**Crane-hung harvester head that also loads timber**

**Who needs it**
- Thinning contractors with one crane and one driver. Today they park the harvester head and fit a grapple to load what they cut.
- They want one hydraulic head that fells, delimbs, measures and crosscuts, then loads the logs, switched from the cab.

**What it must do**
- Fell, delimb and crosscut stems up to 400 mm.
- Pull a stem with 16 kN, and feed light stems at 3.5 m/s or more.
- Measure a 4 m log to within 20 mm.
- Grip and carry 1,000 kg of green wood. Nothing used for processing may have to be pushed into the log pile.
- Turn without end, and swing a full load of 4 m logs a quarter turn in 3 s.
- Tilt from level to 90 degrees, to meet a standing tree.

**Limits**
- Mass: 650 kg with oil and hoses.
- Height hanging level, from crane tip to lowest point: 2.0 m, to clear the bunk's stakes.
- Rain, mud, sawdust and knocks from stems, at -25 to +35 °C.

**What it connects to**
- Crane tip: four M16 screws from above, 50 x 56 mm apart, entering up to 15 mm.
- Three hoses: pressure and return (3/4 inch) and leak oil. 280 bar, 120 l/min.
- One cable: 24 V and CAN.
- The 0.404 inch saw chain that crews already stock, limited to 40 m/s.
- Chain-shot guarding to ISO 11837.

**Volume, cost and maker**
- 40 heads a year.
- Build cost of EUR 22,000 or less.
- The maker is a steel fabricator with a small machine shop. There is no money for dies, moulds or casting patterns, and two fitters assemble every head.

# The design

## What the loads come to

The head and a full grapple weigh (570 + 1,000) x 9.81 = 15.4 kN. Tilting, feeding and turning a long bundle ask more of the structure than this dead weight does.

- **Turning:** 1,000 kg of 4 m logs has an inertia of 1,000 x 4²/12 = 1,330 kg m².
- **Tilting:** the bundle's centre lies up to 0.495 m from the tilt axis, so 9.8 kN asks 4.9 kNm. With the head's own weight I estimate 5.4 kNm.
- **Feeding:** each of two driven rollers must pull 8 kN.

## One head, two jobs

| Choice | Taken | Why the other loses |
|---|---|---|
| Clearing the grapple | Feed and saw unit folds up 55° behind the knives | Left down, the saw box reaches 492 mm below its hinge and must be dug into the pile |
| Rotator | Built into the crossbeam | Standing on the beam, its 269 mm axle would end 241 mm higher and take the height from 1.79 to 2.03 m |
| Valves | On the head, behind the rotator | Twelve cylinders and motors, each with its own lines from the crane, need 24 hoses; we have three |
| Feed motors | 400 cm³ each, switched between series and parallel | In parallel only, 3.5 m/s allows about 250 cm³ each, which pulls 12 kN |
| Length | A separate toothed wheel | Rollers slip on bark and tear it |

The front body carries three curved tines and a fixed knife. They delimb while feeding and become the grapple when loading. The single right tine closes between the two left ones.

## Turning without end while oil passes through

The axle hangs still and the bracket turns round it on two 30216 taper roller bearings. A 125 cm³ motor walks a 14-tooth pinion round a fixed 48-tooth gear. At 160 bar, 318 Nm x 3.43, less losses, gives 950 Nm. With the head's own inertia and the bundle's offset I estimate 1,500 kg m². At the 200 bar relief the torque peaks at 1,200 Nm, or 0.8 rad/s², so a quarter turn from rest to rest takes 2 x √(1.57 / 0.8) = 2.8 s.

Three drilled ways lead oil down the axle to a sleeve with four rotary seals. The cable runs down the centre to a slip ring. The narrowest main passage is 13 mm, where 120 l/min runs at 15 m/s. Each velocity head there costs about 1 bar; the whole loss must be worked out, as the figures below leave 30 bar for it.

## Does each axis have enough?

Figures are at 250 bar unless stated.

| Axis | Needs | Gets |
|---|---|---|
| Tilt, two 40 mm cylinders on 96 mm cranks | 5.4 kNm at 65° nose-up | 62.8 kN x 91 mm = 5.7 kNm |
| Knife arm, one 50 mm cylinder each | 2.0 kNm if one arm takes the whole bundle: 9.8 kN x 0.205 m | 2.2 kNm fully open, 2.6 fully closed, 4.2 at best |
| Fold, one 50/25 cylinder pulling at 100 bar | 0.8 kNm: about 230 kg at no more than 0.35 m | 14.7 kN x 118 mm = 1.7 kNm at the start |
| Roller arms, one shared 50 mm cylinder | Grip for 8 kN of pull per roller | 4.3 kNm per arm on a 400 mm stem, or 15.7 kN of grip |

The knife cylinders cross the body, so each arm closes on its full piston area. The tilt cylinders lie inside the bracket's forked legs, which leaves the space behind the rotator to the valve bank.

## Pulling the stem

The spikes lie on a 20° cone because the arms swing as the stem grows, and the stem then still meets the tread. At the middle spike's tip, radius 139 mm, two motors of 1,350 Nm pull 19.4 kN. In series, 120 l/min gives 300 rpm. Even at the tread's small end, radius 124 mm, that is 3.9 m/s before leakage.

A tie link makes both arms move alike and keeps the stem central. A fluted idler stands 15 mm proud of the belly and backs it.

Feeding a 400 mm stem toward the saw tries to swing the rear unit forward under its hinge. Steel heels on the body stop it, so the fold cylinder isn't loaded by this.

## Cutting, and keeping the chain in

A 14 cm³ motor drives a 13-tooth sprocket directly. At 120 l/min it turns at 8,570 rpm and the chain runs at 38 m/s. A gearbox would add mass and gain nothing.

A 450 mm stem against the idler would lie 146 to 596 mm from the swing axis. The bar's tip reaches 648 mm, and the thick holder ends at 140 mm. A catcher disc covers the sprocket, and the box's welded flank reaches 16 mm past the chain's plane.

## Plate first, for the cost and the shop

At 40 a year a casting pattern never pays. The cost aim therefore settles on laser-cut and folded S355, with wear plate kept for what wood or chain strikes and for the tie link. Motors, cylinders, valves and bearings are bought.

| Pieces | Material | Process, and what it asks |
|---|---|---|
| Bracket, body, frame, saw box | S355, mostly 4 to 15 mm | Laser and brake; pin holes reamed in line after welding |
| Blades, fixed knife, body's rear plate, saw guard, spikes | 450 HB plate | Laser, then rolled, bevelled or bent where needed; preheated where welded |
| Arm tubes | S355 tube | Bored for bushes after welding |
| Axle, large pins | 42CrMo4 | Turned; running faces ground |
| Gear, pinion, clipped pins | 16MnCr5 | Turned, gears hobbed, case-hardened, ground |
| Swivel sleeve | Ductile iron | Turned from hollow bar |
| Control box | 6061 | Milled |

Shims take up the welding tolerance at the tilt and fold forks. Where a pin takes a nut, the nut tightens on the pin's own shoulder, so it doesn't pinch the fork.

## Hoses, wiring and stopping

Wrapped bundles hang between the legs. The two thickest hang in loops that tilting and folding take up. A sealed module in the crossbeam switches sixteen valve coils. Each coil needs two switches closed, so one shorted switch can't start a move from rest. The cab's stop button cuts the supply, and springs return the spools.

## Building and servicing

1. Build the welded body; add the measuring wheel and knife arms.
2. Build the rear frame with rollers and saw, then pin it to the body.
3. Build the rotator as a cartridge, lower it into the crossbeam, and add gear, sleeve, motor and valves.
4. Pin the bracket to the body and add the hanger.

Screwed covers open the valves, the nose and the saw motor's hoses. The bar and chain come out after the four-screw saw guard, the catcher disc's one screw and two clamp screws. Greased joints have nipples.

## Check against the brief

The model doesn't yet have the larger tines, the resized knife and tilt cylinders, the wider forks, the higher fold with its room and buffer, the roller arms' sensor or the saw valve's 120 l/min limit, all called for below.

| Target | Verdict |
|---|---|
| 400 mm stems | Met on geometry: the stem lies 177 to 577 mm from the saw's axis, and opens the roller arms 60° of their 76° |
| 16 kN pull | Motors meet it: 18.0 kN even on the widest spikes, radius 150 mm. Grip isn't shown: 8 kN on 15.7 kN asks a friction of 0.51, to be tested on frozen bark |
| 3.5 m/s | To be tested: 3.9 m/s at the tread's small end, where light stems run, but leakage and sunk spikes take some of the margin |
| 20 mm over 4 m | To be tested; one count is π x 150 / 256 = 1.8 mm |
| 1,000 kg carried | Not met with 4 m logs: at 1,000 kg/m³ they fill 0.25 m² even without gaps, but the tines close tip to tip round less than 0.15 m². Before release the tines must grow, and the knife and tilt cylinders must be sized for a bundle that hangs lower. The tilt cylinders already fill the legs' forks, so these must widen too. With the bundle's centre as reckoned above, tilt torque leads by only about 6% at 65° nose-up and 3% at 70°, on an estimate of the head's own moment, so it isn't shown to suffice; that moment must be worked out to size the cylinders; proof load to be tested |
| Clear of the pile | Not met: the raised saw box stays above the belly, but the open rollers still hang about 150 mm below it, beside the load. Before release the unit must fold up further, with room made for it under the crossbeam and behind the bracket's legs, which may cost height |
| Endless turning, quarter turn in 3 s | Endless turning met; quarter turn to be tested: 2.8 s at the 200 bar relief, on level ground |
| 90° tilt | Met: 105° from level |
| 650 kg | To be weighed: 570 kg by estimate as drawn, which leaves 80 kg for the larger tines and cylinders and the higher fold |
| 2.0 m height | To be reckoned again with the larger tines, which will hang lower, and the higher fold. As drawn it is 1.79 m with the saw at home, 1.91 m with it swung out |
| Crane screws, hoses, cable | Met: four M16 threads, 50 x 56 mm apart, through 15 mm plate; two DN19 hoses and a DN10; slip ring for 10 A, 4.5 A used. Axle and sleeve to be proof-tested for 280 bar |
| Chain 40 m/s | Met at 120 l/min: 38 m/s. The bank passes 140, which would give 44 m/s, so its saw valve must be limited to 120 |
| ISO 11837 | To be tested |
| Weather and knocks | To be tested |
| EUR 22,000 | Not costed; purchases and hours must be priced before release |
| Small shop, two fitters | No die, mould or pattern needed. Who hobs, hardens and grinds the gears, and the fitters' hours and lifts, must still be worked out |

**Weak spots still open**
- Upright, at 90°, the tilt gives 62.8 kN x 74 mm = 4.6 kNm. The bundle alone asks 9.8 kN x 0.449 m = 4.4 kNm and the head's own weight comes on top, so a full bundle can't be stood on end. The resized tilt cylinders must cover this.
- With the rear unit raised, the head must stay at least 6° nose-up, or the saw box nears the crossbeam. A switch guards this; there is no buffer, and one must be added with the higher fold.
- The roller arms must open before the unit folds up, or the rollers catch the log. No sensor sees the arms yet; one must be added to hold the fold back.
- The idler's middle stands only 5 mm proud of the belly, so thin stems that bend still rub on it. If feeding tests show that this slows them, the idler's waist must grow.

design.py (build123d, millimetres) builds the pieces and their assembly, and ends with product, the parts list, where each made piece names the folder of its shop programs. Its other words: bodies: what moves as one, the first standing still; joins: how the copies of a body hold; joints: a tree, each at 0 in the pose drawn; stops: copies that meet at the end of a range; loops: pins that close a linkage; couples: gears, screws, belts and cables; cables: drawn only; order: each copy with the way it comes from, and how far; show: about six seconds of the product at work; stands: false if it is held, hung or bolted down; mounted: what a wall, door or bench holds; part_of: the larger machine; carries: the load of its use; yearly: how many are made in a year; spec: the ratings, loads, sizes and flows of such a product; drives: what moves each axis; tools: tool points with their payload. Part 1 of 5:

FILE: design.py
"""Forestry harvester head with an endless rotator and a fold-away feed and saw unit; it hangs as a grapple."""
import functools
import math
from typing import NamedTuple

from build123d import *


# ---- fits and fasteners
PLAY = 0.04  # comes off a pin that runs in a reamed hole or a bush
PRESS = 0.04  # bushes, bearings and their seats overlap by this
SLIP = 0.3  # a cut hole is this much larger than what is welded into it
LEAD, RELIEF = 1, 1.5  # lead-in chamfers; the groove that a fine thread runs out in
CLEAR = {3: 3.4, 4: 4.5, 5: 5.5, 6: 6.6, 8: 9, 10: 11, 12: 13.5, 16: 17.5}
PITCH = {3: 0.5, 4: 0.7, 5: 0.8, 6: 1, 8: 1.25, 10: 1.5, 12: 1.75, 16: 2}
G34, G34_PITCH = 26.44, 1.814  # ISO 228 G 3/4 ports
G12, G38 = (20.96, 34), (16.66, 28)  # ISO 228 G 1/2 and G 3/8 ports, and the pitch of a pair that leaves room for ISO 8434 fittings
CIRCLIPS = {16: (15.2, 1, 1.1, 3.7, 2.2), 20: (19, 1.2, 1.3, 4, 2.6), 25: (23.9, 1.2, 1.3, 4.4, 3), 40: (37.5, 1.75, 1.85, 6, 4.4), 70: (67, 2.5, 2.65, 8.1, 6.6)}  # DIN 471: groove, ring, slot, lug, back
SLOTTED_NUTS = {25: (38, 7, 1.5), 35: (52, 8, 1.5), 40: (58, 9, 1.5), 75: (98, 13, 2)}  # DIN 981: outside, height, pitch
TAB_WASHERS = {25: (32, 42, 1.25, 5, 2, 13), 35: (44, 57, 1.25, 6, 2.5, 15), 40: (50, 62, 1.25, 6, 2.5, 15), 75: (88, 104, 1.5, 8, 3.5, 17)}  # DIN 5406: ring, over the tabs, sheet, inner tab's width and depth, tabs
NUT_SLOT = (2.5, 6)
BUSH_SEAT = {16: 18, 25: 28, 30: 34, 35: 39, 40: 44, 45: 50}  # ISO 3547 wrapped bushes
LUG_T, FORK_GAP = 10, 50  # plates that carry a pin; the gap round a pivot boss
BOSS_D, BOSS_L, PIVOT_PIN = 44, 46, 30
SHIM_D, SHIM_T = 42, 1.5  # DIN 988; each is chosen from 0.1 to 3.5 at assembly, to suit the forks as welded
EAR_T, EAR_GAP, SMALL_PIN = 8, 17, 16
TILT_PIN, CRANK_GAP, LEVER_T = 20, 22, 20  # the tilt cylinders' pins, and the gap between their ears; the roller arms' levers
RAM_PIN, EYE_GAP, ANCHOR_GAP = 25, 27, 67
ARM_PIN, TUBE_D, TUBE_BORE, ARM_BUSH = 40, 70, 42, 40
FLAG_T, HEAD_T, HEAD_FLATS = 10, 10, {30: 41, 40: 50, 45: 55}  # ISO 272 spanner sizes
LOCK_D, LOCK_T = {30: 64, 40: 78, 45: 84}, 5  # welded rings that hold the heads' flats
SMALL_HEAD, SMALL_FLAT, PIN_STOP = (6, 4), 1.5, (8, 20)  # a clipped pin's head and its flat, beyond the shank, and the block that the flat bears on
LONG_FLAG, SHORT_FLAG = 40, 30  # from a pin to the screw of its flag
COVER_T, WELD_NUT_HOLE = 4, 12.5  # DIN 929 M10

# ---- pose and ranges
TILT_Z, TILT_Y = 658, -120  # the tilt axis over the floor, and ahead of the rotator
HANGER_TURN, TILT_POSE = 20, 6
SIDE_SWING, FORE_SWING = (-44.5, 44.5), (-35, 93)
TILT_RANGE, KNIFE_RANGE, FOLD, CLAMP, SAW_SWING, WHEEL_RANGE = (-26, 99), (-4, 105), 55, 76, 80, (-16, 2)

# ---- hanger: heights over the tilt axis
TOP_PIN_Z, LINK_L, TOP_PIN, CROSS_PIN, COTTER, TOP_WASHER_D, TOP_WASHER_T = 1042, 100, 45, 35, 12, 76, 5
LINK_W, LINK_D, LINK_SLOT, LINK_ROOF, LINK_TOP, SLOT_R = 100, 118, 52, 54, 42, 11
LINK_WALL, LINK_CHIN, LINK_NOTCH, LINK_STEP = 5, 38, 56, 58  # a wall closes its front round the flag; it ends so far below the cross pin, and the back is stepped so far above
YOKE_T, YOKE_TOP, YOKE_KNEE, YOKE_TOE, YOKE_BEND = 15, 44, 64, (116, -46), 30
YOKE_BOLTS = (50, 56)  # M16, tapped through; the crane's screws come from above, and may enter 15 deep
POST_W, POST_D, POST_CHAMFER, POST_EYE_W, POST_SHOULDER, COTTER_SCREW, COTTER_FLAG_T = 65, 90, 6, 50, 65, 77, 6
COTTER_HEAD, COTTER_WASHER = (38, 4), (13, 44, 3)
PORT_Z, LEAK_Z, CABLE_Z = 60, 95, 130  # over the post's foot
OIL_D, OIL_Y, LEAK_D, LEAK_BORE, LEAK_X, LEAK_PORT_X, CABLE_D = 18, 20, 8, 14, -18, -16, 11  # passages
COLLAR_D, COLLAR_T, COLLAR_PCD, COLLAR_BORE, COLLAR_SINK, FACING = 150, 24, 118, 17.5, 10, 1  # post and collar are faced as one after welding
COLLAR_ANGLES, DOWEL_ANGLES, DOWEL = (-30, -10, 10, 30), (75, 270), (10, 24)  # the screws stand clear of the post's weld; the dowels fit one way only

# ---- rotator
BEAM_TOP, AXLE_TOP, AXLE_END = 662, 690, 421
AXLE_HEAD_D, AXLE_HEAD_T, GEAR_SEAT, AXLE_THREAD, JOURNAL = 140, 22, 78, 75, 70
BEARING_BORE, BEARING_D, BEARING_T, CUP_T, BEARING_TOP, BEARING_FOOT = 80, 140, 28.25, 22, 665, 578  # 30216
HOUSING_D, HOUSING_FOOT, FLANGE_T, FLANGE, SEAL_D, SEAL_T = 190, 582, 20, (248, 116), 170, 12
HOUSING_BOLTS, HOUSING_NIPPLE = [(x, y) for x in (-108, 108) for y in (-40, 0, 40)], (45, 619)  # the nipple: angle and height
SEAL_COVER_T, SEAL_COVER_PCD, SEAL_COVER_SCREWS = 3, 180, 8
CONE_SPACER_D = 90
MODULE, GEAR_TEETH, PINION_TEETH, SHIFT, BACKLASH, GEAR_W = 4, 48, 14, 0.3, 0.2, 30
GEAR_KEY, PINION_KEY, PINION_BORE = (22, 14, 28, 9), (8, 7, 28, 4), 25  # DIN 6885 B: width, height, length, depth in the shaft
MOTOR_X = MODULE * (GEAR_TEETH + PINION_TEETH) / 2
GEAR_Z = BEARING_FOOT - GEAR_W
SLEEVE_D, SLEEVE_L, SLEEVE_Z, OIL_PITCH, OIL_GROOVE, GROOVE_D, SEAL_W, SEAL_H, SEAL_SQUEEZE = 124, 102, 480, 28, 14, 80, 6, 4.4, 0.7
SOCKET_D, SOCKET_FLOOR, CROSS_D, TRANSFER_L = 22, 46, 14, 76
TIE_SCREW_X, SPOT_Y, SPOT_D, BANK_SPACER, TIE_SCREW_GRIP = 48, 30, 20, (18, 3.5), 68  # two screws hold the valve bank to the sleeve against the oil's thrust
SHELF_T, SHELF_Z, MOTOR_PILOT, MOTOR_BOLT_Y = 12, 532, 82.5, 53
CARRIER_T, CARRIER_SHIM, CARRIER_SCREWS = 15, 2, [(-42, 562), (7, 562), (-11, 474)]
FLOOR_HOLE, CAP_W, CAP_T, CAP_SCREWS, RING_SCREW_X = 128, 136, 5, 110, 26

# ---- tilt bracket: heights over the tilt axis
LEG_X, BEAM_FRONT, BEAM_BACK, FACE_T, TOP_T, FLOOR_Z, FLOOR_T = 224, -81, 55, 10, 15, 376, 10
BEAM_HALF, LEG_IN = LEG_X + FORK_GAP / 2 + LUG_T, LEG_X - FORK_GAP / 2 - LUG_T
SHOULDER_X, SHOULDER_DROP, NOTCH_X, WINDOW = 175, 20, 80, (160, 388, 606)
LEG_FOOT_R, LEG_KNEE, LEG_TAPER, SLOT_Z = 35, 85, [(-34, 62), (11, 209), (55, 436)], 239
TILT_ANCHOR, LEG_FLAG_ANGLE, TILT_CRANK, CRANK_ANGLE, CRANK_EYE = (-28, 345), -105, 96, 47, 23
BUFFER_AT, BUFFER_D, BUFFER_H = (220, 392), 50, 30
TILT_SENSOR, TILT_SENSOR_GAP = (-105, 48), 1.5  # it sees the left tilt ear
WEB_SLOT = (110, 20)
FRONT_SCREWS = [(-136, 639), (136, 639), (-210, 504), (210, 504)]
SPARE_SCREWS, SHOULDER_SCREW, LEG_SCREW = [(-226, 622), (-226, 471)], (222, -45), (34, 505)
RIM_T, RIM_HALF, RIM_SAG, BULGE_H, BULGE_BASE, BULGE_TOP = 4, 190, 16, 38, (176, 446, 622), (140, 486, 589)
REAR_SCREWS, REAR_Y, REAR_BASE, REAR_TOP = [(218, 420), (218, 596)], 266, (192, 640), (160, 598)  # rear cover
VALVE_Y, VALVE_SIZE, VALVE_SCREWS, VALVE_MOUNT = 106, (300, 150, 120), [(-120, 126), (-6, 126), (-120, 232), (120, 232)], (40, 20)
HOSE_OPENINGS = [(-184, -90, -60, 24), (18, 92, 76, 174), (40, 158, 76, 146)]
LEG_CLIPS, CLIP_AXIS, CLIP_SCREW, CLIP_T = [(10, 335), (-24, 180)], 5.3, 11.5, 1.8  # they hold the sensor cable

# ---- control module
BOX_AT, BOX, BOX_WALL, BOX_FLOOR, BOX_LEDGE, BOX_FOOT = (-12, 536), (150, 100, 40), 9, 5, (108, 10), (182, 6)
BOX_SCREWS, LID_SCREWS, BOARD_SCREWS = (166, 70), (140, 90), (118, 64)
LID_PITCHES = (3, 2)  # between the lid's screws, along and across
BOARD, BOARD_R, BOARD_T, GASKET_T, GASKET_SQUEEZE, LID_T, SOCKET_PITCH = (128, 78), 6, 1.6, 1.5, 0.3, 4, 28

# ---- front body: from the tilt axis, y toward the saw
NOSE_Y, BACK_Y, NOSE_T, BELLY_Z, ARCH_R = -390, -40, 15, -249, 270
NOSE = [(234, -92, 8), (246, -104, 8), (246, -207, 15), (160, -292, 10)]
FIXED_KNIFE_T, FIXED_KNIFE_W, FIXED_KNIFE_ARC, FIXED_BEVEL, RIB_X = 10, 38, 31, 12, 48
KNIFE_X, KNIFE_Z, LASHING_AT = 205, -166, (118, -168)
HOOD_T, HOOD_FRONT, HOOD_KNEE, HOOD_END, HOOD_STRIP = 6, (236, -96), (244, -232, -28), -196, 192
HOOD_SCREWS = [(-168, 20), (168, 20), (-197, 116), (197, 116)]  # across, and up the slope
PAN_HALF, PAN_Z, PAN_T, BULKHEAD_FOOT = 100, -140, 8, -112
KEEL_GAP, KEEL_T, SKID_END = 48, 8, -112
ANCHOR, ANCHOR_R, ANCHOR_FLAG, RAM_Y = (268, -66), 30, -90, (-204, -127)
FOLD_LUG, HINGE, HINGE_X, HINGE_STOP = (-245, 12), (70, -160), 110, 22
TROUGH = (38, -20)  # the fold cylinder lies in it
SPLITTER_AT, SPLITTER, SPLITTER_SCREWS = (-115, -58), (110, 28, 18), 94
SENSOR_AT, FOLD_SENSOR, FOLD_SENSOR_GAP, MAGNET_BORE, MAGNET_D, MAGNET_T, MAGNET_SEAT = (173, -134), (52, -202), 2, 68, 96, 8, 10

# ---- knife arms: from the pivot, x outward; a third number rounds that corner
TINE_Y, TINE_W, WEB_T, WEB_EYE = (-210, -325, -95), 50, 6, 48
BLADE_T, BLADE_W, BEVEL, EDGE_LAND, TIP_L, TIP_W = 12, 90, 19, 1, 34, 28
BLADE, DOUBLE_REACH = [(54, -122), (211, -135, 112), (232, -336, 300), (147, -490)], 16  # the double tines are longer
SINGLE_BACK, DOUBLE_BACK = [(245, -105, 170), (280, -295, 220)], [(222, -109, 160), (255, -300, 210)]
WEB_END, WEB_TOE = 45, 8
KNIFE_LEVER, KNIFE_LEVER_ANGLE, LEVER_RING, LEVER_EYE = 85, 137, 45, 27

# ---- measuring unit
WHEEL_AT, WHEEL_D, WHEEL_T, WHEEL_TEETH, WHEEL_TOOTH, WHEEL_SEAT = (-15, -182), 150, 16, 36, 7, 22
COUNT_R, POLE_RING, COUNT_GAP = 42, (12, 3.5), 1  # 64 pole pairs on two channels: 1.8 mm of stem a count
WHEEL_PIVOT, WHEEL_HORN, WHEEL_ANCHOR, PIVOT_BOSS_D = (-190, -217), (-190, -167), (-340, -167), 28

# ---- folding frame: from the fold hinge
BELLY_W, BELLY_T, ROOF_W, WALL_TOP = -89, 10, 185, 70
WALL_OUT, WALL_IN = HINGE_X + FORK_GAP / 2 + LUG_T, HINGE_X - FORK_GAP / 2 - LUG_T
WALL_WINDOW, WING_Y, WING_T, WING_R, HORN_X = (48, 215, 48), (-22, 245), 12, 48, 270
FOLD_ANCHOR, BACK_COVER_Y, BACK_COVER_HALF, ROOF_BEND = (205, 85), 215, 78, 18  # the frame's back flares from its front edge into the saw box's roof
IDLER_AT, IDLER_L, IDLER_LAND, IDLER_WAIST, IDLER_MODULE, IDLER_TEETH, IDLER_BORE, IDLER_BEARING = (320, -50), 148, 50, 88, 4, 25, 37, 38  # it stands 15 proud of the belly
HOSE_HOLE, HOSE_HOLE_D, STOP_BLOCK = (62, 132), 64, 20
BRACE_TOP, FRONT_WING_TOP, GUSSET_X, TIE_SLOT = 10, -34, 250, (-92, 32)  # braces and gussets lead the front wings' load across the frame

# ---- saw box
SAW_BOX_Y, SAW_BOX_END, FRONT_WALL_T, SKIN_T, SKIN_BEND, MOUNT_Y, MOUNT_T = 350, 523, 10, 6, 8, 435, 10
SAW_BOX = [(322, -492), (432, -450), (455, -345), (427, -260), (105, ROOF_W), (-130, ROOF_W), (-200, 105), (-200, -30), (-165, BELLY_W), (137, BELLY_W)]
TOE_Y, TOE_RAKE, TOE_TOP = 291, 30, 98  # the box's leg reaches further forward; below the flank's knee its front slopes back
GUARD_T, GUARD_RISE, STANDOFFS, STANDOFF_D = 6, 20, [(-156, 84), (-60, 140), (293, -149), (388, -287)], 20
ROOF_SCREW = (-106, 401)
# on the sloping flank: up from its knee, and along y
FLANK_COVER, COVER_GAP, COVER_LUG, LUG_HOLE = (20, 305, 438), 0.8, (32, 30), 16  # from, to, and its rear edge
FLANK_SCREWS = [(36, MOUNT_Y - LUG_HOLE), (277, MOUNT_Y - LUG_HOLE), (267, TOE_Y + LUG_HOLE)]
CHIP_SLOTS, CHIP_SLOT_Y, CHIP_SLOT_W, TOE_SCREW = [(24, 147), (300, 423)], 481, 34, (78, 388)
TANK, TANK_AT, TANK_WALL, TANK_END_T = (160, 70, 140), (0, 72), 3, 8
FILLER_X, FILLER_D, FILLER_H = 56, 40, 45

# ---- roller arms: from the pivot, x outward
ROLLER_PIVOT, ROLLER_Y, ROLLER_DROP = (310, -80), 122, 165
CHEEK_SPAN, CHEEK_T, MOTOR_PLATE_X, MOTOR_PLATE_T, MOTOR_PLATE_R = 214, 12, -125, 15, 100
CHEEK_BACK = [(-96, -276, 20), (-80, -150, 80), (-30, -84, 60)]
ARM_GUARD, GUARD_SHOULDER, GUARD_TONGUE = [(-44, -80), (-70, -240), (MOTOR_PLATE_X + MOTOR_PLATE_T, -240)], 26, 60  # it narrows to a tongue round the motor's tail
CLAMP_LEVER, CLAMP_LEVER_ANGLE, CLAMP_Y, TIE_LEVER, TIE_EYE, TIE_Y = 97, 55, 87, 75, 30, 184
CLAMP_EYE, CLAMP_WAIST, TIE_WAIST, WAIST_R = 32, (58, 21), (46, 25), 25
TIE_ANGLES = (66, -41)  # of the right and the left lever, from +x; they keep the arms within 0.2 degrees of each other
TIE_T, TIE_UNDER, TIE_OVER = 25, [(-165, -135, 90), (-80, -55, 110)], [(-120, 5, 110), (-192, -105, 45)]  # the link's two edges; it is 60 deep where it is cranked
FEED_PILOT, FEED_PCD, FEED_SCREWS, HUB_PILOT, HUB_PCD, HUB_SCREWS = 140, 168, 6, 70, 104, 8
DRUM_D, DRUM_WALL, DRUM_L, DISC_T, DISC_Z, ROLLER_D, ROLLER_END = 219, 8, 105, 10, 12, 300, 8
RIB_T, RIBS, SPIKES, SPIKE_H, SPIKE_PITCH, SPIKE_LAND = 8, 20, 5, 14, 21, 2.5
TREAD_R, TREAD_ANGLE = 124, 20  # the spikes lie on a cone from this radius at the free end, so that the stem meets the tread's middle

# ---- saw: from the saw plate's rear face, x along the bar
SAW_AT, SAW_HOME, SAW_PLATE_T = (362, -409), 119, 10
NOSE_D, SAW_SHAFT, SAW_KEY, SAW_PCD, SAW_PILOT = 40, 20, (6, 6, 14, 3.5), 84, 60
SAW_SCREWS = [(120, 18), (198, -4), (96, -44), (150, -50)]
HOME_STOP_R, HOME_STOP_ANGLE, HOME_STOP_D, CATCHER_D, CATCHER_T = 82, -60, 20, 104, 4
LOBE_ROOT, LOBE_R, LOBE_ARC, HOME_R, HOME_LAP = 58, 111, 12, 103, 2  # the home switch looks at the holder's lobe, so far inside its trailing edge
HUB_D, HUB_L, HOLDER_T, PAD_T, SAW_CRANK, SAW_CRANK_ANGLE, SAW_ANCHOR = 60, 42, 8, 6, 54, -135, (231, -39)
BAR_TAIL, BAR_L, BAR_T, BAR_NOSE, BAR_SCREWS, BAR_SLOT, DOG_AT = 58, 590, 6, 30, (88, 124), 10.2, (104, 20)
SPROCKET_D, SPROCKET_TEETH, CHAIN_H, STUD_COLLAR = 82, 13, 8, 9.5
HOLDER_END, HOLDER_HALF, HOLDER_CORNER, PAD, PAD_X, TENSION_X = 138, 36, 14, (72, 64), 100, 124  # all that is thicker than the kerf ends short of the largest stem
OIL_PASS, OIL_IN, OIL_AT, OIL_PASS_D, BAR_SLIDE = (70, 10), (72, -13), (90, -20), 13, 16  # chain oil passes the saw plate, then the holder, and enters the bar on the chain's outgoing run
BAR_Y = 1 + HUB_L + PAD_T
BAR_CENTRES = BAR_TAIL + BAR_L - BAR_NOSE


# ======== geometry
def polar(length, angle, centre=(0, 0)):
    return centre[0] + length * math.cos(math.radians(angle)), centre[1] + length * math.sin(math.radians(angle))


def turn(point, angle, centre=(0, 0)):
    """A point that is turned about the origin, then moved to centre."""
    return polar(math.hypot(*point), math.degrees(math.atan2(point[1], point[0])) + angle, centre)


def toward(start, end, length, aside=0):
    """The point that far from start toward end, and aside to the left."""
    return turn((length, aside), math.degrees(math.atan2(end[1] - start[1], end[0] - start[0])), start)


def eye(centre, radius):
    """A point of an outline that is wrapped round a circle."""
    return (*centre, radius, "eye")


def both_sides(half):
    """The right half of an outline, followed by its mirror image."""
    return [*half, *((-x, *rest) for x, *rest in reversed(half))]


def edges_through(points, closed=False):
    """Lines and arcs through corners (x, y), rounded corners (x, y, r) and eyes."""
    places = [Vector(*point[:2]) for point in points]
    hand = math.copysign(1, sum(a.cross(b).Z for a, b in zip(places, places[1:] + places[:1])))
    wraps = [point[2] * hand if len(point) == 4 else 0 for point in points]
    lines = []
    for a in range(len(points) - (not closed)):
        b = (a + 1) % len(points)
        span = places[b] - places[a]
        way = span.normalized().rotate(Axis.Z, math.degrees(math.asin((wraps[a] - wraps[b]) / span.length)))
        right = way.rotate(Axis.Z, -90)
        lines.append([places[a] + right * wraps[a], places[b] + right * wraps[b], way])
    arcs = {}
    for k in range(not closed, len(lines)):
        before, after = lines[k - 1], lines[k]
        if len(points[k]) == 3:
            setback = points[k][2] * math.tan(math.radians(before[2].get_angle(after[2])) / 2)
            before[1], after[0] = before[1] - before[2] * setback, after[0] + after[2] * setback
        if len(points[k]) > 2:
            arcs[k] = [Edge.make_tangent_arc(before[1], before[2], after[0])]
    return [edge for k, (start, end, _) in enumerate(lines) for edge in (*arcs.get(k, ()), Edge.make_line(start, end))]


def outline(points):
    face = Face(Wire(edges_through(points, closed=True)))
    return face if face.normal_at().Z > 0 else -face


def holes(diameter, *centres):
    with Locations(*centres):
        Circle(diameter / 2, mode=Mode.SUBTRACT)


def window(x0, x1, y0, y1, radius):
    add(outline([(x0, y0, radius), (x1, y0, radius), (x1, y1, radius), (x0, y1, radius)]), mode=Mode.SUBTRACT)


def grid(size):
    return [(x * size[0] / 2, y * size[1] / 2) for x in (-1, 1) for y in (-1, 1)]


def circle_of(count, diameter, start=0):
    return [polar(diameter / 2, start + 360 * k / count) for k in range(count)]


def inset(corners, by):
    """An anticlockwise polygon whose sides are moved inward; by holds one distance for each side."""
    sides = [(Vector(*toward(a, b, 0, d)), (Vector(*b) - Vector(*a)).normalized()) for a, b, d in zip(corners, corners[1:] + corners[:1], by)]
    return [tuple(p + u * ((q - p).cross(v).Z / u.cross(v).Z))[:2] for (p, u), (q, v) in zip(sides[-1:] + sides, sides)]


def drilled(at, way, diameter, depth, point=True):
    """Takes a drilled hole out of the part, with the drill's cone."""
    with Locations(Plane(at, z_dir=way)):
        Cylinder(diameter / 2, depth, align=(Align.CENTER, Align.CENTER, Align.MIN), mode=Mode.SUBTRACT)
    if point:
        with Locations(Plane(Vector(at) + Vector(way) * depth, z_dir=way)):
            Cone(diameter / 2, 0, diameter / 2 / math.tan(math.radians(59)), align=(Align.CENTER, Align.CENTER, Align.MIN), mode=Mode.SUBTRACT)


def tapped(at, way, size, depth, pitch=None):
    """Takes a blind thread out of the part; its core is drilled three pitches deeper."""
    pitch = pitch or PITCH[size]
    drilled(at, way, round(size - pitch, 1), depth + 3 * pitch)
    drilled(at, way, size, depth, point=False)


def turned(profile):
    """The solid that a closed profile of (radius, z) sweeps about Z."""
    with BuildPart() as blank:
        with BuildSketch(Plane.XZ):
            Polygon(*profile, align=None)
        revolve(axis=Axis.Z)
    return blank.part


def clipped(corners, origin, way):
    """The part of a polygon that lies behind the plane through origin."""
    kept = []
    for a, b in zip(corners, corners[1:] + corners[:1]):
        here, there = (a - origin).dot(way), (b - origin).dot(way)
        kept += [a] * (here <= 0) + ([a + (b - a) * (here / (here - there))] if here * there < 0 else [])
    return kept


def folded(facets, thickness, radius, relief=0):
    """Sheet metal on the brake. The facets lie on one face of the sheet and share the corners of their folds, each with an earlier facet; the
    metal lies on the side from which the first runs anticlockwise. Where flanges meet, a seam stays open for the weld."""
    facets = [[Vector(corner) for corner in facet] for facet in facets]
    normal = lambda facet: sum((a.cross(b) for a, b in zip(facet, facet[1:] + facet[:1])), Vector()).normalized()
    sides = lambda facet: list(zip(facet, facet[1:] + facet[:1]))
    trims, folds = [[] for _ in facets], []
    for child in range(1, len(facets)):
        shared = [(k, a, b) for k in range(child) for a, b in sides(facets[k]) if a in facets[child] and b in facets[child]]
        parent, a, b = shared[0]
        if (a, b) in sides(facets[child]):
            facets[child].reverse()
        for k, a, b in shared:
            along, up = (b - a).normalized(), normal(facets[k])
            out, onward = along.cross(up), along.cross(normal(facets[child]))
            angle, inward = out.get_angle(onward), onward.dot(up) > 0
            reach = radius + thickness * inward
            setback = reach * math.tan(math.radians(angle) / 2) if k == parent else 0.5
            trims[k].append((a - out * setback, out))
            trims[child].append((a + onward * setback, -onward))
            if k == parent:
                folds.append((k, child, a - out * setback, a + onward * setback, along, up, angle, reach * (1 if inward else -1)))
    flats = [functools.reduce(lambda corners, trim: clipped(corners, *trim), cuts, facet) for facet, cuts in zip(facets, trims)]
    solids = [Solid.extrude(Face(Wire.make_polygon(flat)), normal(facet) * thickness) for flat, facet in zip(flats, facets)]
    for parent, child, start, end, along, up, angle, reach in folds:
        ends = [[along.dot(p - line) for p in flats[k] if (p - line).cross(along).length < 1e-6] for k, line in ((parent, start), (child, end))]
        a, b = start + along * (max(map(min, ends)) + relief), start + along * (min(map(max, ends)) - relief)
        solids.append(Solid.revolve(Face(Wire.make_polygon([a, b, b + up * thickness, a + up * thickness])), angle, Axis(start + up * reach, along * -reach)))
    return solids[0].fuse(*solids[1:]).clean()


def lengthwise(section, y0, y1):
    """Facets of a section of (x, z) that runs from y0 to y1; the metal lies to the left of the section's direction."""
    return [[(a[0], y0, a[1]), (b[0], y0, b[1]), (b[0], y1, b[1]), (a[0], y1, a[1])] for a, b in zip(section, section[1:])]


def rolled(points, section):
    """A strip that follows points in the XZ plane; its section is (to the left of the path, toward -y)."""
    path = Wire(edges_through(points))
    start = Plane(path @ 0, x_dir=(path % 0).rotate(Axis.Z, 90), z_dir=path % 0)
    return Plane.XZ * Solid.sweep(start * outline(section), path)


def involute(module, teeth, shift=0):
    """The outline of a hobbed wheel with a tooth on +X."""
    pitch_r, pressure = module * teeth / 2, math.radians(20)
    base, tip, root = pitch_r * math.cos(pressure), pitch_r + module * (1 + shift), pitch_r - module * (1.25 - shift)
    unwound = lambda r: math.tan(math.acos(min(base / r, 1))) - math.acos(min(base / r, 1))
    half = lambda r: math.degrees((module * (math.pi / 2 + 2 * shift * math.tan(pressure)) - BACKLASH) / (2 * pitch_r) + unwound(pitch_r) - unwound(r))
    foot, edges = max(base, root + 0.3 * module), []
    heel = half(foot) + math.degrees(0.1 * module / root)
    for k in range(teeth):
        middle, step = 360 * k / teeth, 360 / teeth
        for side in (-1, 1):
            edges.append(Edge.make_three_point_arc(*(polar(r, middle + side * half(r)) for r in (foot, foot + 0.45 * (tip - foot), tip))))
            edges.append(Edge.make_line(polar(root, middle + side * heel), polar(foot, middle + side * half(foot))))
        edges.append(Edge.make_three_point_arc(*(polar(tip, middle + side * half(tip)) for side in (-1, 0, 1))))
        edges.append(Edge.make_three_point_arc(*(polar(root, middle + angle) for angle in (heel, step / 2, step - heel))))
    return Face(Wire.combine(edges)[0])


# ======== pins, flags and bosses that all joints share
def headed_profile(d, grip):
    """A pin with a head on z = 0; below its grip a tab washer and a slotted nut seat on its shoulder, so that the fork isn't pinched."""
    r, head, thread, land = (d - PLAY) / 2, d / 2 + 9, (d - 5) / 2, -grip - TAB_WASHERS[d - 5][2]
    end = land - SLOTTED_NUTS[d - 5][1] - 3
    return [(0, HEAD_T), (head - 1.5, HEAD_T), (head, HEAD_T - 1.5), (head, 0), (r, 0), (r, 0.6 - grip), (r - 0.6, -grip), (thread, -grip), (thread, land), (thread - 1.2, land),
            (thread - 1.2, land - RELIEF), (thread, land - RELIEF), (thread, end + 1.3), (thread - 1.3, end), (0, end)]


def plain_profile(d, length):
    r = (d - PLAY) / 2
    return [(0, 0), (r - LEAD, 0), (r, -LEAD), (r, LEAD - length), (r - LEAD, -length), (0, -length)]


def clip_profile(d, grip):
    """A pin whose grip is centred on z = 0, with a low head above it and a circlip groove below."""
    r, groove, slot = (d - PLAY) / 2, CIRCLIPS[d][0] / 2, CIRCLIPS[d][2]
    head, top, start = d / 2 + SMALL_HEAD[0], grip / 2 + SMALL_HEAD[1], -grip / 2 - 0.4
    return [(0, top), (head - 0.5, top), (head, top - 0.5), (head, grip / 2), (r, grip / 2), (r, start), (groove, start), (groove, start - slot), (r, start - slot),
            (r, start - slot - 1.9), (r - 0.6, start - slot - 2.5), (0, start - slot - 2.5)]


def tab_floor(size):
    return size / 2 - TAB_WASHERS[size][4] - 0.3


def tab_slot(size, way, start, end):
    """Takes the slot for a tab washer out of a thread, on the side that faces that way."""
    with BuildSketch(Plane(Vector(way) * tab_floor(size), x_dir=(0, 0, 1), z_dir=way)) as slot:
        with Locations(((start + end) / 2, 0)):
            SlotCenterToCenter(end - start, TAB_WASHERS[size][3])
    extrude(slot.sketch, amount=size / 4, mode=Mode.SUBTRACT)


def grease_way(top, d, depth):
    """The thread for a nipple in a pin's end, and the way from it to the running face."""
    tapped((0, 0, top), (0, 0, -1), 8, 8, pitch=1)
    drilled((0, 0, top), (0, 0, -1), 7, depth + 3)
    drilled((d / 2, 0, top - depth), (-1, 0, 0), 3, d / 2, point=False)


PIVOT_GRIP, ANCHOR_GRIP, EYE_GRIP = FORK_GAP + 2 * LUG_T, ANCHOR_GAP + 2 * LUG_T, EYE_GAP + 2 * LUG_T
EAR_GRIP, CRANK_GRIP, KEEL_GRIP, LEVER_GRIP = EAR_GAP + 2 * EAR_T, CRANK_GAP + 2 * EAR_T, KEEL_GAP + 2 * KEEL_T, EYE_GAP + 2 * LEVER_T
KNIFE_GRIP, ROLLER_GRIP = BACK_Y + NOSE_T - NOSE_Y, WING_Y[1] + WING_T - WING_Y[0]
YOKE_HALF = LINK_D / 2 + 1 + YOKE_T
TOP_GRIP = 2 * YOKE_HALF + TOP_WASHER_T
# diameter, grip, and how deep the grease way runs
HEADED_PINS = {"Top pin": (TOP_PIN, TOP_GRIP, HEAD_T + YOKE_HALF), "Pivot pin": (PIVOT_PIN, PIVOT_GRIP, HEAD_T + PIVOT_GRIP / 2), "Knife pin": (ARM_PIN, KNIFE_GRIP, 0),
               "Roller pin": (ARM_PIN, ROLLER_GRIP, 66), "Idler axle": (PIVOT_PIN, 2 * WALL_OUT, 92)}
FLAG_PINS = {"Anchor pin": (RAM_PIN, ANCHOR_GRIP), "Lever pin": (RAM_PIN, LEVER_GRIP), "Leg pin": (TILT_PIN, PIVOT_GRIP)}
CLIP_PINS = {"Eye pin": (RAM_PIN, EYE_GRIP), "Tie pin": (RAM_PIN, LEVER_GRIP), "Crank pin": (TILT_PIN, CRANK_GRIP), "Small pin": (SMALL_PIN, EAR_GRIP), "Keel pin": (SMALL_PIN, KEEL_GRIP)}


def headed_pin(name):
    d, grip, grease = HEADED_PINS[name]
    with BuildPart() as pin:
        add(turned(headed_profile(d, grip)))
        with BuildSketch():  # flats, for a spanner or a lock ring
            with Locations((0, -HEAD_FLATS[d] / 2 - 10), (0, HEAD_FLATS[d] / 2 + 10)):
                Rectangle(2 * d, 20)
        extrude(amount=HEAD_T, mode=Mode.SUBTRACT)
        tab_slot(d - 5, (0, 1, 0), -grip - d, -grip)
        if grease:
            grease_way(HEAD_T, d, grease)
    return pin.part


def small_headed_pin(name):
    d, grip = CLIP_PINS[name]
    with BuildPart() as pin:
        add(turned(clip_profile(d, grip)))
        with BuildSketch(Plane.XY.offset(grip / 2)):  # the flat for its stop
            with Locations((d / 2 + SMALL_FLAT, 0)):
                Rectangle(d, 2 * d, align=(Align.MIN, Align.CENTER))
        extrude(amount=SMALL_HEAD[1], mode=Mode.SUBTRACT)
    return pin.part


def lock_ring(d):
    with BuildPart() as ring:
        with BuildSketch():
            Circle(LOCK_D[d] / 2)
            with BuildSketch(mode=Mode.SUBTRACT):
                Circle(d / 2 + 9.5)
                Rectangle(LOCK_D[d], HEAD_FLATS[d] + 0.6, mode=Mode.INTERSECT)
        extrude(amount=LOCK_T)
    return ring.part


def flag_pin(name):
    d, grip = FLAG_PINS[name]
    with BuildPart() as pin:
        add(turned(plain_profile(d, FLAG_T + grip + LEAD)))
        if d == RAM_PIN:
            grease_way(0, d, FLAG_T + grip / 2)
    return pin.part


def flag(d, reach, radius):
    with BuildPart() as plate:
        with BuildSketch():
            add(outline([eye((0, 0), radius), eye((reach, 0), max(radius - 5, 13))]))
            holes(d + SLIP, (0, 0))
            holes(CLEAR[10], (reach, 0))
        extrude(amount=FLAG_T)
    return plate.part


def seat_tube(outside, seat, length):
    """Tube that is reamed or bored for its bushes after welding, centred on z = 0."""
    with BuildPart() as tube:
        with BuildSketch():
            Circle(outside / 2)
            holes(seat, (0, 0))
        extrude(amount=length / 2, both=True)
        chamfer(tube.edges().filter_by(GeomType.CIRCLE).group_by(SortBy.RADIUS)[0], 0.5)
    return tube.part


def arm_tube(length):
    """Tube that is bored for a bush in each end after welding, centred on z = 0."""
    with BuildPart() as tube:
        with BuildSketch():
            Circle(TUBE_D / 2)
            holes(TUBE_BORE, (0, 0))
        extrude(amount=length / 2, both=True)
        for end in (-1, 1):
            drilled((0, 0, end * length / 2), (0, 0, -end), BUSH_SEAT[ARM_PIN], ARM_BUSH, point=False)
        chamfer([edge for edge in tube.edges().filter_by(GeomType.CIRCLE).group_by(SortBy.RADIUS)[1] if abs(edge.arc_center.Z) > length / 2 - 1], 0.5)
    return tube.part


def make_top_pin():
    return headed_pin("Top pin")


def make_pivot_pin():
    return headed_pin("Pivot pin")


def make_roller_pin():
    return headed_pin("Roller pin")


def make_idler_axle():
    return headed_pin("Idler axle")


def make_knife_pin():
    return headed_pin("Knife pin")


def make_anchor_pin():
    return flag_pin("Anchor pin")


def make_lever_pin():
    return flag_pin("Lever pin")


def make_leg_pin():
    return flag_pin("Leg pin")


def make_eye_pin():
    return small_headed_pin("Eye pin")


def make_tie_pin():
    return small_headed_pin("Tie pin")


def make_crank_pin():
    return small_headed_pin("Crank pin")


def make_small_pin():
    return small_headed_pin("Small pin")


def make_keel_pin():
    return small_headed_pin("Keel pin")


def make_pin_stop():
    with BuildPart() as stop:
        with BuildSketch():
            Rectangle(*PIN_STOP, align=(Align.MIN, Align.CENTER))
        extrude(amount=SMALL_HEAD[1])
    return stop.part


def make_lock_ring():
    return lock_ring(ARM_PIN)


def make_pivot_lock():
    return lock_ring(PIVOT_PIN)


def make_top_lock():
    return lock_ring(TOP_PIN)


def make_anchor_flag():
    return flag(RAM_PIN, LONG_FLAG, 21)


def make_lever_flag():
    return flag(RAM_PIN, SHORT_FLAG, 21)


def make_leg_flag():
    return flag(TILT_PIN, LONG_FLAG, 17)


def make_pivot_boss():
    return seat_tube(BOSS_D, BUSH_SEAT[PIVOT_PIN], BOSS_L)


SPACER_L = (ANCHOR_GAP - EYE_GAP) / 2


def make_anchor_boss():
    with BuildPart() as boss:
        with BuildSketch():
            Circle(BOSS_D / 2)
            holes(RAM_PIN, (0, 0))
        extrude(amount=SPACER_L / 2, both=True)
    return boss.part


# ======== hanger
def make_yoke_saddle():
    section = [(-YOKE_TOE[0], YOKE_TOE[1]), (-YOKE_KNEE, YOKE_TOP), (YOKE_KNEE, YOKE_TOP), YOKE_TOE]
    with BuildPart() as saddle:
        add(folded(lengthwise(section, -YOKE_HALF, YOKE_HALF), YOKE_T, YOKE_BEND))
        with BuildSketch(Plane.XY.offset(YOKE_TOP)):
            with Locations(*grid(YOKE_BOLTS)):
                Circle(16 / 2)
        extrude(amount=YOKE_T, mode=Mode.SUBTRACT)
    return saddle.part


def make_yoke_cheek():
    knee = (YOKE_KNEE, YOKE_TOP)
    heel = toward(knee, YOKE_TOE, 66)
    with BuildPart() as cheek:
        with BuildSketch(Plane.XZ):
            add(outline([(-heel[0], heel[1]), eye((0, 0), 46), heel, (*knee, YOKE_BEND + 1), (-knee[0], knee[1], YOKE_BEND + 1)]))
            holes(TOP_PIN, (0, 0))
        extrude(amount=-YOKE_T)
    return cheek.part


LINK_FOOT = -LINK_L - POST_D / 2


def link_face():
    return outline([eye((0, 0), LINK_TOP), (-LINK_W / 2, -LINK_W / 4), (-LINK_W / 2, LINK_FOOT), (LINK_W / 2, LINK_FOOT), (LINK_W / 2, -LINK_W / 4)])


def link_side():
    step = LINK_STEP - LINK_L
    return outline([(-LINK_D / 2, LINK_TOP + 1), (-LINK_D / 2, -LINK_L - LINK_CHIN), eye((0, -LINK_L), POST_D / 2), (POST_D / 2, step), (LINK_D / 2, step), (LINK_D / 2, LINK_TOP + 1)])


def make_cross_link():
    with BuildPart() as link:
        with BuildSketch(Plane.XZ):
            add(link_face())
            holes(BUSH_SEAT[TOP_PIN], (0, 0))
        extrude(amount=LINK_D / 2, both=True)
        with BuildSketch(Plane.YZ):
            add(link_side())
            holes(BUSH_SEAT[CROSS_PIN], (0, -LINK_L))
        extrude(amount=LINK_W, both=True, mode=Mode.INTERSECT)
        with BuildSketch(Plane.XZ.offset(LINK_D / 2 - LINK_WALL)):  # the pocket for the post's eye, open to the back
            add(outline(both_sides([(LINK_SLOT / 2, -2 * LINK_L), (LINK_SLOT / 2, LINK_ROOF - LINK_L, SLOT_R)])))
        extrude(amount=-LINK_D, mode=Mode.SUBTRACT)
        with BuildSketch(Plane.XZ.offset(LINK_D / 2)):  # the flag lies in this notch
            with Locations((0, -1.5 * LINK_L)):
                SlotCenterToCenter(LINK_L, LINK_NOTCH, rotation=90)
        extrude(amount=-LINK_WALL - 1, mode=Mode.SUBTRACT)
    return link.part


def make_top_washer():
    with BuildPart() as washer:
        with BuildSketch():
            Circle(TOP_WASHER_D / 2)
            holes(TOP_PIN + 1, (0, 0))
        extrude(amount=TOP_WASHER_T)
    return washer.part


def make_cross_pin():
    with BuildPart() as pin:
        add(turned(plain_profile(CROSS_PIN, LINK_W)))
        drilled((0, -CROSS_PIN / 2, -LINK_W / 2), (0, 1, 0), COTTER + 0.2, CROSS_PIN)
    return pin.part


COTTER_L = COTTER_FLAG_T + POST_D - 8
COTTER_PROFILE = [(0, COTTER_HEAD[1]), (COTTER_HEAD[0] / 2 - LEAD, COTTER_HEAD[1]), (COTTER_HEAD[0] / 2, COTTER_HEAD[1] - LEAD), (COTTER_HEAD[0] / 2, 0), ((COTTER - PLAY) / 2, 0),
                  *plain_profile(COTTER, COTTER_L)[3:]]


def make_cotter():
    return turned(COTTER_PROFILE)


def make_cotter_flag():
    with BuildPart() as plate:
        with BuildSketch():
            with Locations((COTTER_SCREW / 2, 0)):
                SlotCenterToCenter(COTTER_SCREW, POST_EYE_W)
            holes(COTTER + SLIP, (0, 0))
            holes(CLEAR[12], (COTTER_SCREW, 0))
        extrude(amount=COTTER_FLAG_T)
    return plate.part


POST_EYE_Z = TOP_PIN_Z - LINK_L - AXLE_TOP


def post_section(more=0):
    x, y = POST_W / 2 + more, POST_D / 2 + more
    return outline(both_sides([(x - POST_CHAMFER, -y), (x, POST_CHAMFER - y), (x, y - POST_CHAMFER), (x - POST_CHAMFER, y)]))


def make_post():
    with BuildPart() as post:
        with BuildSketch():
            add(post_section())
        extrude(amount=POST_EYE_Z + POST_D / 2)
        with BuildSketch(Plane.YZ):
            add(outline([(-POST_D / 2, 0), (POST_D / 2, 0), eye((0, POST_EYE_Z), POST_D / 2)]))
            holes(CROSS_PIN, (0, POST_EYE_Z))
        extrude(amount=POST_W, both=True, mode=Mode.INTERSECT)
        with BuildSketch(Plane.XY.offset(POST_EYE_Z - POST_SHOULDER)):  # the eye is narrower, to enter the link
            with Locations((-POST_EYE_W, 0), (POST_EYE_W, 0)):
                Rectangle(POST_EYE_W, POST_D)
        extrude(amount=2 * POST_D, mode=Mode.SUBTRACT)
        drilled((0, -POST_D / 2, POST_EYE_Z), (0, 1, 0), COTTER, POST_D)
        tapped((0, -POST_D / 2, POST_EYE_Z - COTTER_SCREW), (0, 1, 0), 12, 20)
        for side in (-1, 1):  # pressure on the left, return on the right
            drilled((0, side * OIL_Y, 0), (0, 0, 1), OIL_D, PORT_Z + 6)
            tapped((side * POST_W / 2, side * OIL_Y, PORT_Z), (-side, 0, 0), G34, 16, G34_PITCH)
            drilled((side * POST_W / 2, side * OIL_Y, PORT_Z), (-side, 0, 0), OIL_D - 2, POST_W / 2 - 2)
        drilled((LEAK_X, 0, 0), (0, 0, 1), LEAK_D, LEAK_Z + 4)
        tapped((LEAK_PORT_X, POST_D / 2, LEAK_Z), (0, -1, 0), 14, 12, 1.5)
        drilled((LEAK_PORT_X, POST_D / 2, LEAK_Z), (0, -1, 0), 7, POST_D / 2)
        drilled((0, 0, 0), (0, 0, 1), CABLE_D, CABLE_Z)
        tapped((0, POST_D / 2, CABLE_Z), (0, -1, 0), 20, 12, 1.5)
        drilled((0, POST_D / 2, CABLE_Z), (0, -1, 0), 18.5, POST_D / 2 + 4)
    return post.part


COLLAR_HOLES = [polar(COLLAR_PCD / 2, side + angle) for side in (0, 180) for angle in COLLAR_ANGLES]
DOWEL_HOLES = [polar(COLLAR_PCD / 2, angle) for angle in DOWEL_ANGLES]


def collar_blank(stock=0):
    with BuildPart() as blank:
        with BuildSketch(Plane.XY.offset(-stock)):
            Circle(COLLAR_D / 2)
            add(post_section(SLIP / 2), mode=Mode.SUBTRACT)
        extrude(amount=COLLAR_T + stock)
    return blank.part


def make_post_collar():
    with BuildPart() as collar:
        add(collar_blank())
        with Locations(*((x, y, COLLAR_T) for x, y in COLLAR_HOLES)):
            CounterBoreHole(CLEAR[10] / 2, COLLAR_BORE / 2, COLLAR_SINK)
        with Locations(*((x, y, COLLAR_T) for x, y in DOWEL_HOLES)):
            Hole(DOWEL[0] / 2)
    return collar.part


# ======== rotator: the axle and its gear hang still, and the bracket turns round them
OIL_LEVELS = [SLEEVE_Z + k * OIL_PITCH for k in (0, -1, 1)]  # pressure, return, leak oil
SEAL_LEVELS = [SLEEVE_Z + k * OIL_PITCH for k in (1.5, 0.5, -0.5, -1.5)]
AXLE_CLIP = SLEEVE_Z - SLEEVE_L / 2 - 0.3
THREAD_TOP, THREAD_END = GEAR_Z + 1, SLEEVE_Z + SLEEVE_L / 2 + 0.5
TIGHT_SEAT, LOOSE_SEAT, SEAT_END = BEARING_BORE + PRESS, BEARING_BORE - PLAY, BEARING_TOP - 27  # the lower cone slides; the nut draws it tight against the spacer
AXLE = [(r, z - AXLE_TOP) for r, z in [
    (0, AXLE_TOP), (AXLE_HEAD_D / 2 - LEAD, AXLE_TOP), (AXLE_HEAD_D / 2, AXLE_TOP - LEAD), (AXLE_HEAD_D / 2, AXLE_TOP - AXLE_HEAD_T + 2), (AXLE_HEAD_D / 2 - LEAD, AXLE_TOP - AXLE_HEAD_T),
    (48, AXLE_TOP - AXLE_HEAD_T), (48, BEARING_TOP), (TIGHT_SEAT / 2, BEARING_TOP), (TIGHT_SEAT / 2, SEAT_END), (LOOSE_SEAT / 2, SEAT_END - 1), (LOOSE_SEAT / 2, BEARING_FOOT + 3), ((GEAR_SEAT - PLAY) / 2, BEARING_FOOT + 1),
    ((GEAR_SEAT - PLAY) / 2, THREAD_TOP + 3), (AXLE_THREAD / 2 - 1.5, THREAD_TOP + 3), (AXLE_THREAD / 2 - 1.5, THREAD_TOP), (AXLE_THREAD / 2, THREAD_TOP), (AXLE_THREAD / 2, THREAD_END + 1.5),
    (AXLE_THREAD / 2 - 1.5, THREAD_END), (JOURNAL / 2, THREAD_END), (JOURNAL / 2, AXLE_CLIP), (CIRCLIPS[JOURNAL][0] / 2, AXLE_CLIP), (CIRCLIPS[JOURNAL][0] / 2, AXLE_CLIP - CIRCLIPS[JOURNAL][2]),
    (JOURNAL / 2, AXLE_CLIP - CIRCLIPS[JOURNAL][2]), (JOURNAL / 2, AXLE_END + 2), (JOURNAL / 2 - LEAD, AXLE_END), (0, AXLE_END)]]
# place, bore, the cross hole's diameter, and the recess for the O-ring
PASSAGES = [((0, -OIL_Y), OIL_D, CROSS_D, 25), ((0, OIL_Y), OIL_D, CROSS_D, 25), ((LEAK_X, 0), LEAK_BORE, 6, 21)]
RECESS, KEY_Z, KEY_SEAT = 1.9, GEAR_Z + GEAR_W / 2, GEAR_KEY[2] + GEAR_KEY[0]
AXLE_TAB = THREAD_END - 2 - AXLE_TOP, GEAR_Z - AXLE_TOP


def make_axle():
    with BuildPart() as axle:
        add(turned(AXLE))
        for (at, bore, cross, recess), level in zip(PASSAGES, OIL_LEVELS):
            out = Vector(*at).normalized()
            drilled((*at, 0), (0, 0, -1), bore, AXLE_TOP - level + 4)
            drilled((*at, 0), (0, 0, -1), recess, RECESS, point=False)
            drilled(out * JOURNAL / 2 + (0, 0, level - AXLE_TOP), -out, cross, JOURNAL / 2 - Vector(*at).length - 2)
        drilled((0, 0, 0), (0, 0, -1), CABLE_D, AXLE_TOP - AXLE_END)
        drilled((0, 0, AXLE_END - AXLE_TOP), (0, 0, 1), 12, 12, point=False)  # M12 x 1 for the slip ring
        for x, y in COLLAR_HOLES:
            tapped((x, y, 0), (0, 0, -1), 10, 13)
        for x, y in DOWEL_HOLES:
            drilled((x, y, 0), (0, 0, -1), DOWEL[0], AXLE_HEAD_T, point=False)
        tab_slot(AXLE_THREAD, (-1, 0, 0), *AXLE_TAB)
        with BuildSketch(Plane.YZ.offset(GEAR_SEAT / 2 - GEAR_KEY[3])):
            with Locations((0, KEY_Z - AXLE_TOP)):
                SlotOverall(KEY_SEAT, GEAR_KEY[0], rotation=90)
        extrude(amount=GEAR_KEY[1], mode=Mode.SUBTRACT)
    return axle.part


CONE_SPACER_L = BEARING_TOP - BEARING_FOOT - 2 * (BEARING_T - 2.25)
CONE_SPACER = [(BEARING_BORE / 2 + 0.1, 0), (CONE_SPACER_D / 2, 0), (CONE_SPACER_D / 2, CONE_SPACER_L), (BEARING_BORE / 2 + 0.1, CONE_SPACER_L)]


def make_cone_spacer():
    """Its length is ground to suit the pair of bearings, and sets their play."""
    return turned(CONE_SPACER)


SEAL_COVER_HOLES = circle_of(SEAL_COVER_SCREWS, SEAL_COVER_PCD, 180 / SEAL_COVER_SCREWS)
FLANGE_D = 2 * math.ceil(math.hypot(*FLANGE) / 2)
CUP_R = (BEARING_D - PRESS) / 2
CUP_SEATS = BEARING_TOP - BEARING_T - BEAM_TOP, BEARING_FOOT + BEARING_T - BEAM_TOP
HOUSING = [(SEAL_D / 2 + LEAD, FLANGE_T), (FLANGE_D / 2, FLANGE_T), (FLANGE_D / 2, 0), (HOUSING_D / 2, 0), (HOUSING_D / 2, HOUSING_FOOT - BEAM_TOP + 2), (HOUSING_D / 2 - 2, HOUSING_FOOT - BEAM_TOP),
           (BEARING_D / 2 + LEAD, HOUSING_FOOT - BEAM_TOP), (CUP_R, HOUSING_FOOT - BEAM_TOP + LEAD), (CUP_R, CUP_SEATS[1]), (BEARING_D / 2 - 6, CUP_SEATS[1]),
           (BEARING_D / 2 - 6, CUP_SEATS[0]), (CUP_R, CUP_SEATS[0]), (CUP_R, 0), (BEARING_D / 2 + 3, 3), (BEARING_D / 2 + 3, FLANGE_T - SEAL_T),
           (SEAL_D / 2, FLANGE_T - SEAL_T), (SEAL_D / 2, FLANGE_T - 2)]


def flange_outline():
    x, y = FLANGE[0] / 2, FLANGE[1] / 2
    return outline([(x, -y, 12), (x, y, 12), eye((0, 0), HOUSING_D / 2 + 1), (-x, y, 12), (-x, -y, 12), eye((0, 0), HOUSING_D / 2 + 1)])


GREASE_OUT = Vector(*polar(1, HOUSING_NIPPLE[0]))
GREASE_AT = GREASE_OUT * HOUSING_D / 2 + (0, 0, HOUSING_NIPPLE[1] - BEAM_TOP)

def make_rotator_housing():
    with BuildPart() as housing:
        add(turned(HOUSING))
        with BuildSketch():
            add(flange_outline())
            holes(CLEAR[12], *HOUSING_BOLTS)
        extrude(amount=BEAM_TOP, both=True, mode=Mode.INTERSECT)
        tapped(GREASE_AT, -GREASE_OUT, 8, 8, pitch=1)  # grease goes in between the bearings, and leaves over the gear
        drilled(GREASE_AT, -GREASE_OUT, 7, (HOUSING_D - JOURNAL) / 2)
        for x, y in SEAL_COVER_HOLES:
            tapped((x, y, FLANGE_T), (0, 0, -1), 5, 11)
    return housing.part


def make_seal_cover():
    with BuildPart() as cover:
        with BuildSketch():
            Circle(HOUSING_D / 2 + 1)
            holes(AXLE_HEAD_D + 4, (0, 0))
            holes(CLEAR[5], *SEAL_COVER_HOLES)
        extrude(amount=SEAL_COVER_T)
    return cover.part


def keyed_bore(bore, key):
    Circle(bore / 2, mode=Mode.SUBTRACT)
    Rectangle(keyway_to(bore, key), key[0], align=(Align.MIN, Align.CENTER), mode=Mode.SUBTRACT)


def keyway_to(bore, key):
    return bore / 2 + key[1] - key[3] + 0.3


def gear(teeth, shift, bore, key):
    with BuildPart() as wheel:
        with BuildSketch():
            add(involute(MODULE, teeth, shift))
            keyed_bore(bore, key)
        extrude(amount=GEAR_W)
    return wheel.part


def make_rotator_gear():
    return gear(GEAR_TEETH, -SHIFT, GEAR_SEAT, GEAR_KEY)


def make_rotator_pinion():
    return gear(PINION_TEETH, SHIFT, PINION_BORE, PINION_KEY)


SLEEVE_BORE = JOURNAL + 0.1
SLEEVE_GROOVES = sorted([(z - SLEEVE_Z, OIL_GROOVE) for z in OIL_LEVELS] + [(z - SLEEVE_Z, SEAL_W) for z in SEAL_LEVELS])
SLEEVE = [(SLEEVE_BORE / 2 + LEAD, SLEEVE_L / 2), (SLEEVE_D / 2 - LEAD, SLEEVE_L / 2), (SLEEVE_D / 2, SLEEVE_L / 2 - LEAD), (SLEEVE_D / 2, LEAD - SLEEVE_L / 2), (SLEEVE_D / 2 - LEAD, -SLEEVE_L / 2),
          (SLEEVE_BORE / 2 + LEAD, -SLEEVE_L / 2), (SLEEVE_BORE / 2, LEAD - SLEEVE_L / 2),
          *(point for z, w in SLEEVE_GROOVES for point in ((SLEEVE_BORE / 2, z - w / 2), (GROOVE_D / 2, z - w / 2), (GROOVE_D / 2, z + w / 2), (SLEEVE_BORE / 2, z + w / 2))),
          (SLEEVE_BORE / 2, SLEEVE_L / 2 - LEAD)]


SOCKET_MOUTH, SOCKET_LEAD = SLEEVE_D / 2 - 2, 1.5  # a flat takes the curve off the sockets' mouths, so that the O-rings meet a full chamfer
SOCKET_RIM = SOCKET_D + 2 * SOCKET_LEAD * math.tan(math.radians(30))


def make_swivel_sleeve():
    with BuildPart() as sleeve:
        add(turned(SLEEVE))
        for level in OIL_LEVELS:
            drilled((0, SLEEVE_D / 2, level - SLEEVE_Z), (0, -1, 0), SOCKET_D, SLEEVE_D / 2 - SOCKET_FLOOR, point=False)
            drilled((0, SLEEVE_D / 2, level - SLEEVE_Z), (0, -1, 0), CROSS_D - 1, SLEEVE_D / 2 - JOURNAL / 2, point=False)
        split(bisect_by=Plane.XZ.offset(-SOCKET_MOUTH))
        with Locations(*(Plane((0, SOCKET_MOUTH, level - SLEEVE_Z), z_dir=(0, -1, 0)) for level in OIL_LEVELS)):
            Cone(SOCKET_RIM / 2, SOCKET_D / 2, SOCKET_LEAD, align=(Align.CENTER, Align.CENTER, Align.MIN), mode=Mode.SUBTRACT)
        for x in (-TIE_SCREW_X, TIE_SCREW_X):
            drilled((x, SPOT_Y, 0), (0, 1, 0), SPOT_D, SLEEVE_D / 2, point=False)
            tapped((x, SPOT_Y, 0), (0, -1, 0), 10, 19)
    return sleeve.part


def make_bank_spacer():
    with BuildPart() as spacer:
        with BuildSketch():
            Circle(BANK_SPACER[0] / 2)
            holes(BANK_SPACER[0] - 2 * BANK_SPACER[1], (0, 0))
        extrude(amount=VALVE_Y - SPOT_Y)
    return spacer.part


TRANSFER_RING = TRANSFER_L / 2 - 5.4  # O-rings 18 x 2
BACKUP_T = 1.4  # a back-up ring lies behind each O-ring, on the side away from the oil
BACKUP_SEAT = TRANSFER_RING - 1.4 - BACKUP_T
TRANSFER_END = [(CROSS_D / 2, TRANSFER_L / 2), (SOCKET_D / 2 - 0.6, TRANSFER_L / 2), (SOCKET_D / 2 - 0.04, TRANSFER_L / 2 - 1.5), (SOCKET_D / 2 - 0.04, TRANSFER_RING + 1.4),
                (SOCKET_D / 2 - 1.6, TRANSFER_RING + 1.4), (SOCKET_D / 2 - 1.6, BACKUP_SEAT), (SOCKET_D / 2 - 0.04, BACKUP_SEAT)]
TRANSFER = [*TRANSFER_END, *((r, -z) for r, z in reversed(TRANSFER_END))]


def make_transfer_tube():
    """Leads oil from the sleeve to the valve bank."""
    return turned(TRANSFER)


CARRIER_X = LEG_IN - CARRIER_SHIM - CARRIER_T


def make_motor_shelf():
    with BuildPart() as shelf:
        with BuildSketch():
            add(outline([(CARRIER_X - MOTOR_X, -70), (CARRIER_X - MOTOR_X, 44), (24, 70, 15), (-54, 70, 30), (-54, -70, 30)]))
            holes(MOTOR_PILOT + SLIP, (0, 0))
            holes(CLEAR[12], (0, -MOTOR_BOLT_Y), (0, MOTOR_BOLT_Y))
        extrude(amount=SHELF_T)
    return shelf.part


def carrier_plate(hole, thickness):
    with BuildPart() as carrier:
        with BuildSketch(Plane.YZ):
            add(outline([(-70, 578, 8), (-70, 520, 8), eye(CARRIER_SCREWS[2], 20), (44, 520, 8), (44, 578, 8)]))
            holes(hole, *CARRIER_SCREWS)
        extrude(amount=thickness)
    return carrier.part


def make_motor_carrier():
    return carrier_plate(12, CARRIER_T)


def make_carrier_shim():
    """It is cut from 0.5 to 4 thick, and chosen at assembly to give the gears 0.4 of backlash."""
    return carrier_plate(CLEAR[12], CARRIER_SHIM)


def make_floor_cap():
    with BuildPart() as cap:
        with BuildSketch():
            RectangleRounded(CAP_W, CAP_W, 13)
            holes(CLEAR[8], *grid((CAP_SCREWS, CAP_SCREWS)))
            holes(CLEAR[6], (-RING_SCREW_X, 0), (RING_SCREW_X, 0))
        extrude(amount=CAP_T)
    return cap.part


# ======== tilt bracket
def shoulder(x):
    return BEAM_TOP - SHOULDER_DROP * max(x - SHOULDER_X, 0) / (BEAM_HALF - SHOULDER_X)


FACE_BACK, REAR_FRONT, FINGER_Z = BEAM_FRONT + FACE_T, BEAM_BACK - FACE_T, SLOT_Z - 10
LEG_FLAG_AT = polar(LONG_FLAG, LEG_FLAG_ANGLE, TILT_ANCHOR)


def leg_outline(top, back):
    return outline([eye((TILT_Y, 0), LEG_FOOT_R), (*LEG_TAPER[0], 60), LEG_TAPER[1], (back, LEG_TAPER[2][1] - 7 * (BEAM_BACK - back)), (back, top), (FACE_BACK, top),
                    (FACE_BACK, FINGER_Z), (BEAM_FRONT, FINGER_Z), (BEAM_FRONT, LEG_KNEE, 70)])
